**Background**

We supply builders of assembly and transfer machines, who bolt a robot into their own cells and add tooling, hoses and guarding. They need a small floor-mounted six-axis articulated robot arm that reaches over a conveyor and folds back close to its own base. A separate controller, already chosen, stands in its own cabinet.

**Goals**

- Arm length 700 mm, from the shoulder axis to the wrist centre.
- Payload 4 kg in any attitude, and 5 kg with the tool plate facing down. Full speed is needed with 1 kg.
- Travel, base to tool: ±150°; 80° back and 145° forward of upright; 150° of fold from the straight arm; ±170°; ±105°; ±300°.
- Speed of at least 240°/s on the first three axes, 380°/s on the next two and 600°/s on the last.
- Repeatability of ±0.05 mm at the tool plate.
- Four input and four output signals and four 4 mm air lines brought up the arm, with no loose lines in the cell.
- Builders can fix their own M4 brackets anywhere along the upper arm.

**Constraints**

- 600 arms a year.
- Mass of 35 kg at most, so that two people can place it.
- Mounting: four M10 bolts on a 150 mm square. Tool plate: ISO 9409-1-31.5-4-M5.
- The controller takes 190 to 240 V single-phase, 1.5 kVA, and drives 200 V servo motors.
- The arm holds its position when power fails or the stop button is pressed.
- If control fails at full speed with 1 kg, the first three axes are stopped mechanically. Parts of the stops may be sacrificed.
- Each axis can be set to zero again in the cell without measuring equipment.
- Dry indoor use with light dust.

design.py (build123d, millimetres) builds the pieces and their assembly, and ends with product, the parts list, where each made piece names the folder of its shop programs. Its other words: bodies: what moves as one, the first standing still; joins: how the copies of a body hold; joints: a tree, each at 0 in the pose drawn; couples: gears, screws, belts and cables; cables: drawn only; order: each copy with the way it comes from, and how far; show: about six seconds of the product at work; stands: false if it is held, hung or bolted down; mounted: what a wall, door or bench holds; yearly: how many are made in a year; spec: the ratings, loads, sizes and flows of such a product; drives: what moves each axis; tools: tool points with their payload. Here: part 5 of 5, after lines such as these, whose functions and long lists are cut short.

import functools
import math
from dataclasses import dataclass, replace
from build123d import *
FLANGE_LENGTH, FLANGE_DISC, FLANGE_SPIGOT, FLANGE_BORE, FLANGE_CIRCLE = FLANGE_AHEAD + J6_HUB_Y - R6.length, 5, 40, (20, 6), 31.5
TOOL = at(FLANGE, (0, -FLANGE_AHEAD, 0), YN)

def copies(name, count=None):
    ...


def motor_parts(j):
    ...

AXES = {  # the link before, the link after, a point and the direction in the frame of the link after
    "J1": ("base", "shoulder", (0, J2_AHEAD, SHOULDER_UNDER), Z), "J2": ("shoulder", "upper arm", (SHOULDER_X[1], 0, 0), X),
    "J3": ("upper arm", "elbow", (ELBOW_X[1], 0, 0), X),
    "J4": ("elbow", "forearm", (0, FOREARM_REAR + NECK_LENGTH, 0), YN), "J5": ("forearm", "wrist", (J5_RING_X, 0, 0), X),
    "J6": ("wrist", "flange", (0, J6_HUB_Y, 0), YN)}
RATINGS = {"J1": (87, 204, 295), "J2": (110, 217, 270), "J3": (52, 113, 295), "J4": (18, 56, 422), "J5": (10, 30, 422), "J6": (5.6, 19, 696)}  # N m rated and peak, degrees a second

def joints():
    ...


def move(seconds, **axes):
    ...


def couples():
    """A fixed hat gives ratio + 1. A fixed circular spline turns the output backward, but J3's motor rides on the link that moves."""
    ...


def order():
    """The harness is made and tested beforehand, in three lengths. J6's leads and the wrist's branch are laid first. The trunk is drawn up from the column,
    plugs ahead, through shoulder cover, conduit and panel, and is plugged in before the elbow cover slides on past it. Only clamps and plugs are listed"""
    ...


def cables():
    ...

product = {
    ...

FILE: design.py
    "joins": [["Spare grommet-1", "Connector housing-1", "snap"],
              *([tie, held, "tie"] for tie in copies("Column tie", 2) for held in ("Harness clamp grommet-1", "Harness clamp plate-1")),
              *([tie, bush, "tie"] for tie, bush in zip(copies("Bush tie", 3), ("Shoulder harness clamp-1", *copies("Conduit harness clamp", 2)))),
              *([pressed, "Forearm-1", "press"] for pressed in ("Forearm harness clamp-1", *copies("Blanking plug", 4))),
              *(["J2 stop block pin-1", bored, "press"] for bored in ("Beam-1", "J2 stop block-1")),
              *([insert, "Elbow cover-1", "press"] for insert in copies("Panel insert", 4)),
              ["Shoulder harness clamp-1", "Shoulder-1", "press"], ["J5 harness clamp-1", "J5 cable sleeve-1", "press"],
              *([f"Conduit harness clamp-{k}", f"Conduit swivel-{k}", "press"] for k in (1, 2))],
    "joints": joints(),
    "couples": couples(),
    "drives": [{"joint": j, "by": motor_parts(j)[:2], "rated": rated, "peak": peak, "speed": speed, "brake": True}
               for j, (rated, peak, speed) in RATINGS.items()],
    "tools": [{"on": "Tool flange-1", "at": list(TOOL.position), "payload_kg": 4}],  # the most at any attitude; 1 kg at full speed, 5 kg with the flange facing down
    # The controller stands in its own cabinet (190-240 V, one phase, 1.5 kVA). Its motor and brake cables end at the power connector, its encoder and I/O cables at the signal connector.
    # 200 V three-phase from six servo amplifiers, by the orange cables (3 cores and earth): J1 and J2 2.8 A, 8.5 A peak, 0.5 mm2; J3 1.6 A, 5.8 A peak, 0.5 mm2;
    #   J4 1.4 A, 4.2 A peak, J5 0.9 A, 2.8 A peak, J6 0.6 A, 2.1 A peak, 0.3 mm2. The amplifiers trip on overload; the stop button and the guard open both contactors ahead of them.
    # 24 V, 2 A from the controller's six brake relays, by two more cores of each orange cable: 0.3 A a brake. The brakes close when it fails or the stop button is pressed.
    # 5 V, 0.9 A from the amplifiers' encoder inputs, by the green cables (supply, serial and battery pairs): 0.15 A an encoder.
    # 3.6 V, 0.3 mA from the lithium cell on the battery board, by the red lead to the green cables' battery pairs at the signal connector: the turn counters while the power is off.
    # 24 V, 1 A from the controller's hand I/O, by the grey cable to the socket on the elbow: four inputs and four outputs.
    # Protective earth, 1.5 mm2, by one yellow-green lead to the stud in the pedestal and one to the stud in the connector housing. Each motor's earth core earths the link that carries it,
    #   those of J3 and J4 the elbow; a third lead bonds the I/O panel, with its socket and air fittings, to the stud in the elbow housing.
    # Four blue air tubes, 6 bar, from the base to the elbow. There is no fan.
    "cables": cables(),  # each is drawn as one strand, whatever its number of cores
    "order": order(),
    "show": [move(1.3, J2=62, J3=8, J5=40), move(0.5, J2=72, J3=12, J5=26.5), move(0.6, J2=45, J3=0, J5=65.5), move(1.5, J1=135, J4=90, J6=360),
             move(0.9, J2=60, J3=35, J4=0, J5=15.5, J6=180), move(1.5, **dict.fromkeys(AXES, 0))],
    "stands": False,
    "mounted": ["Pedestal-1", *copies("Foot bolt")],
    "spec": {"grams": 31000, "volts": 200, "watts": 1500, "mates": [["Pedestal-1", "holes 150"], ["Tool flange-1", f"PCD {FLANGE_CIRCLE}"]]},
}
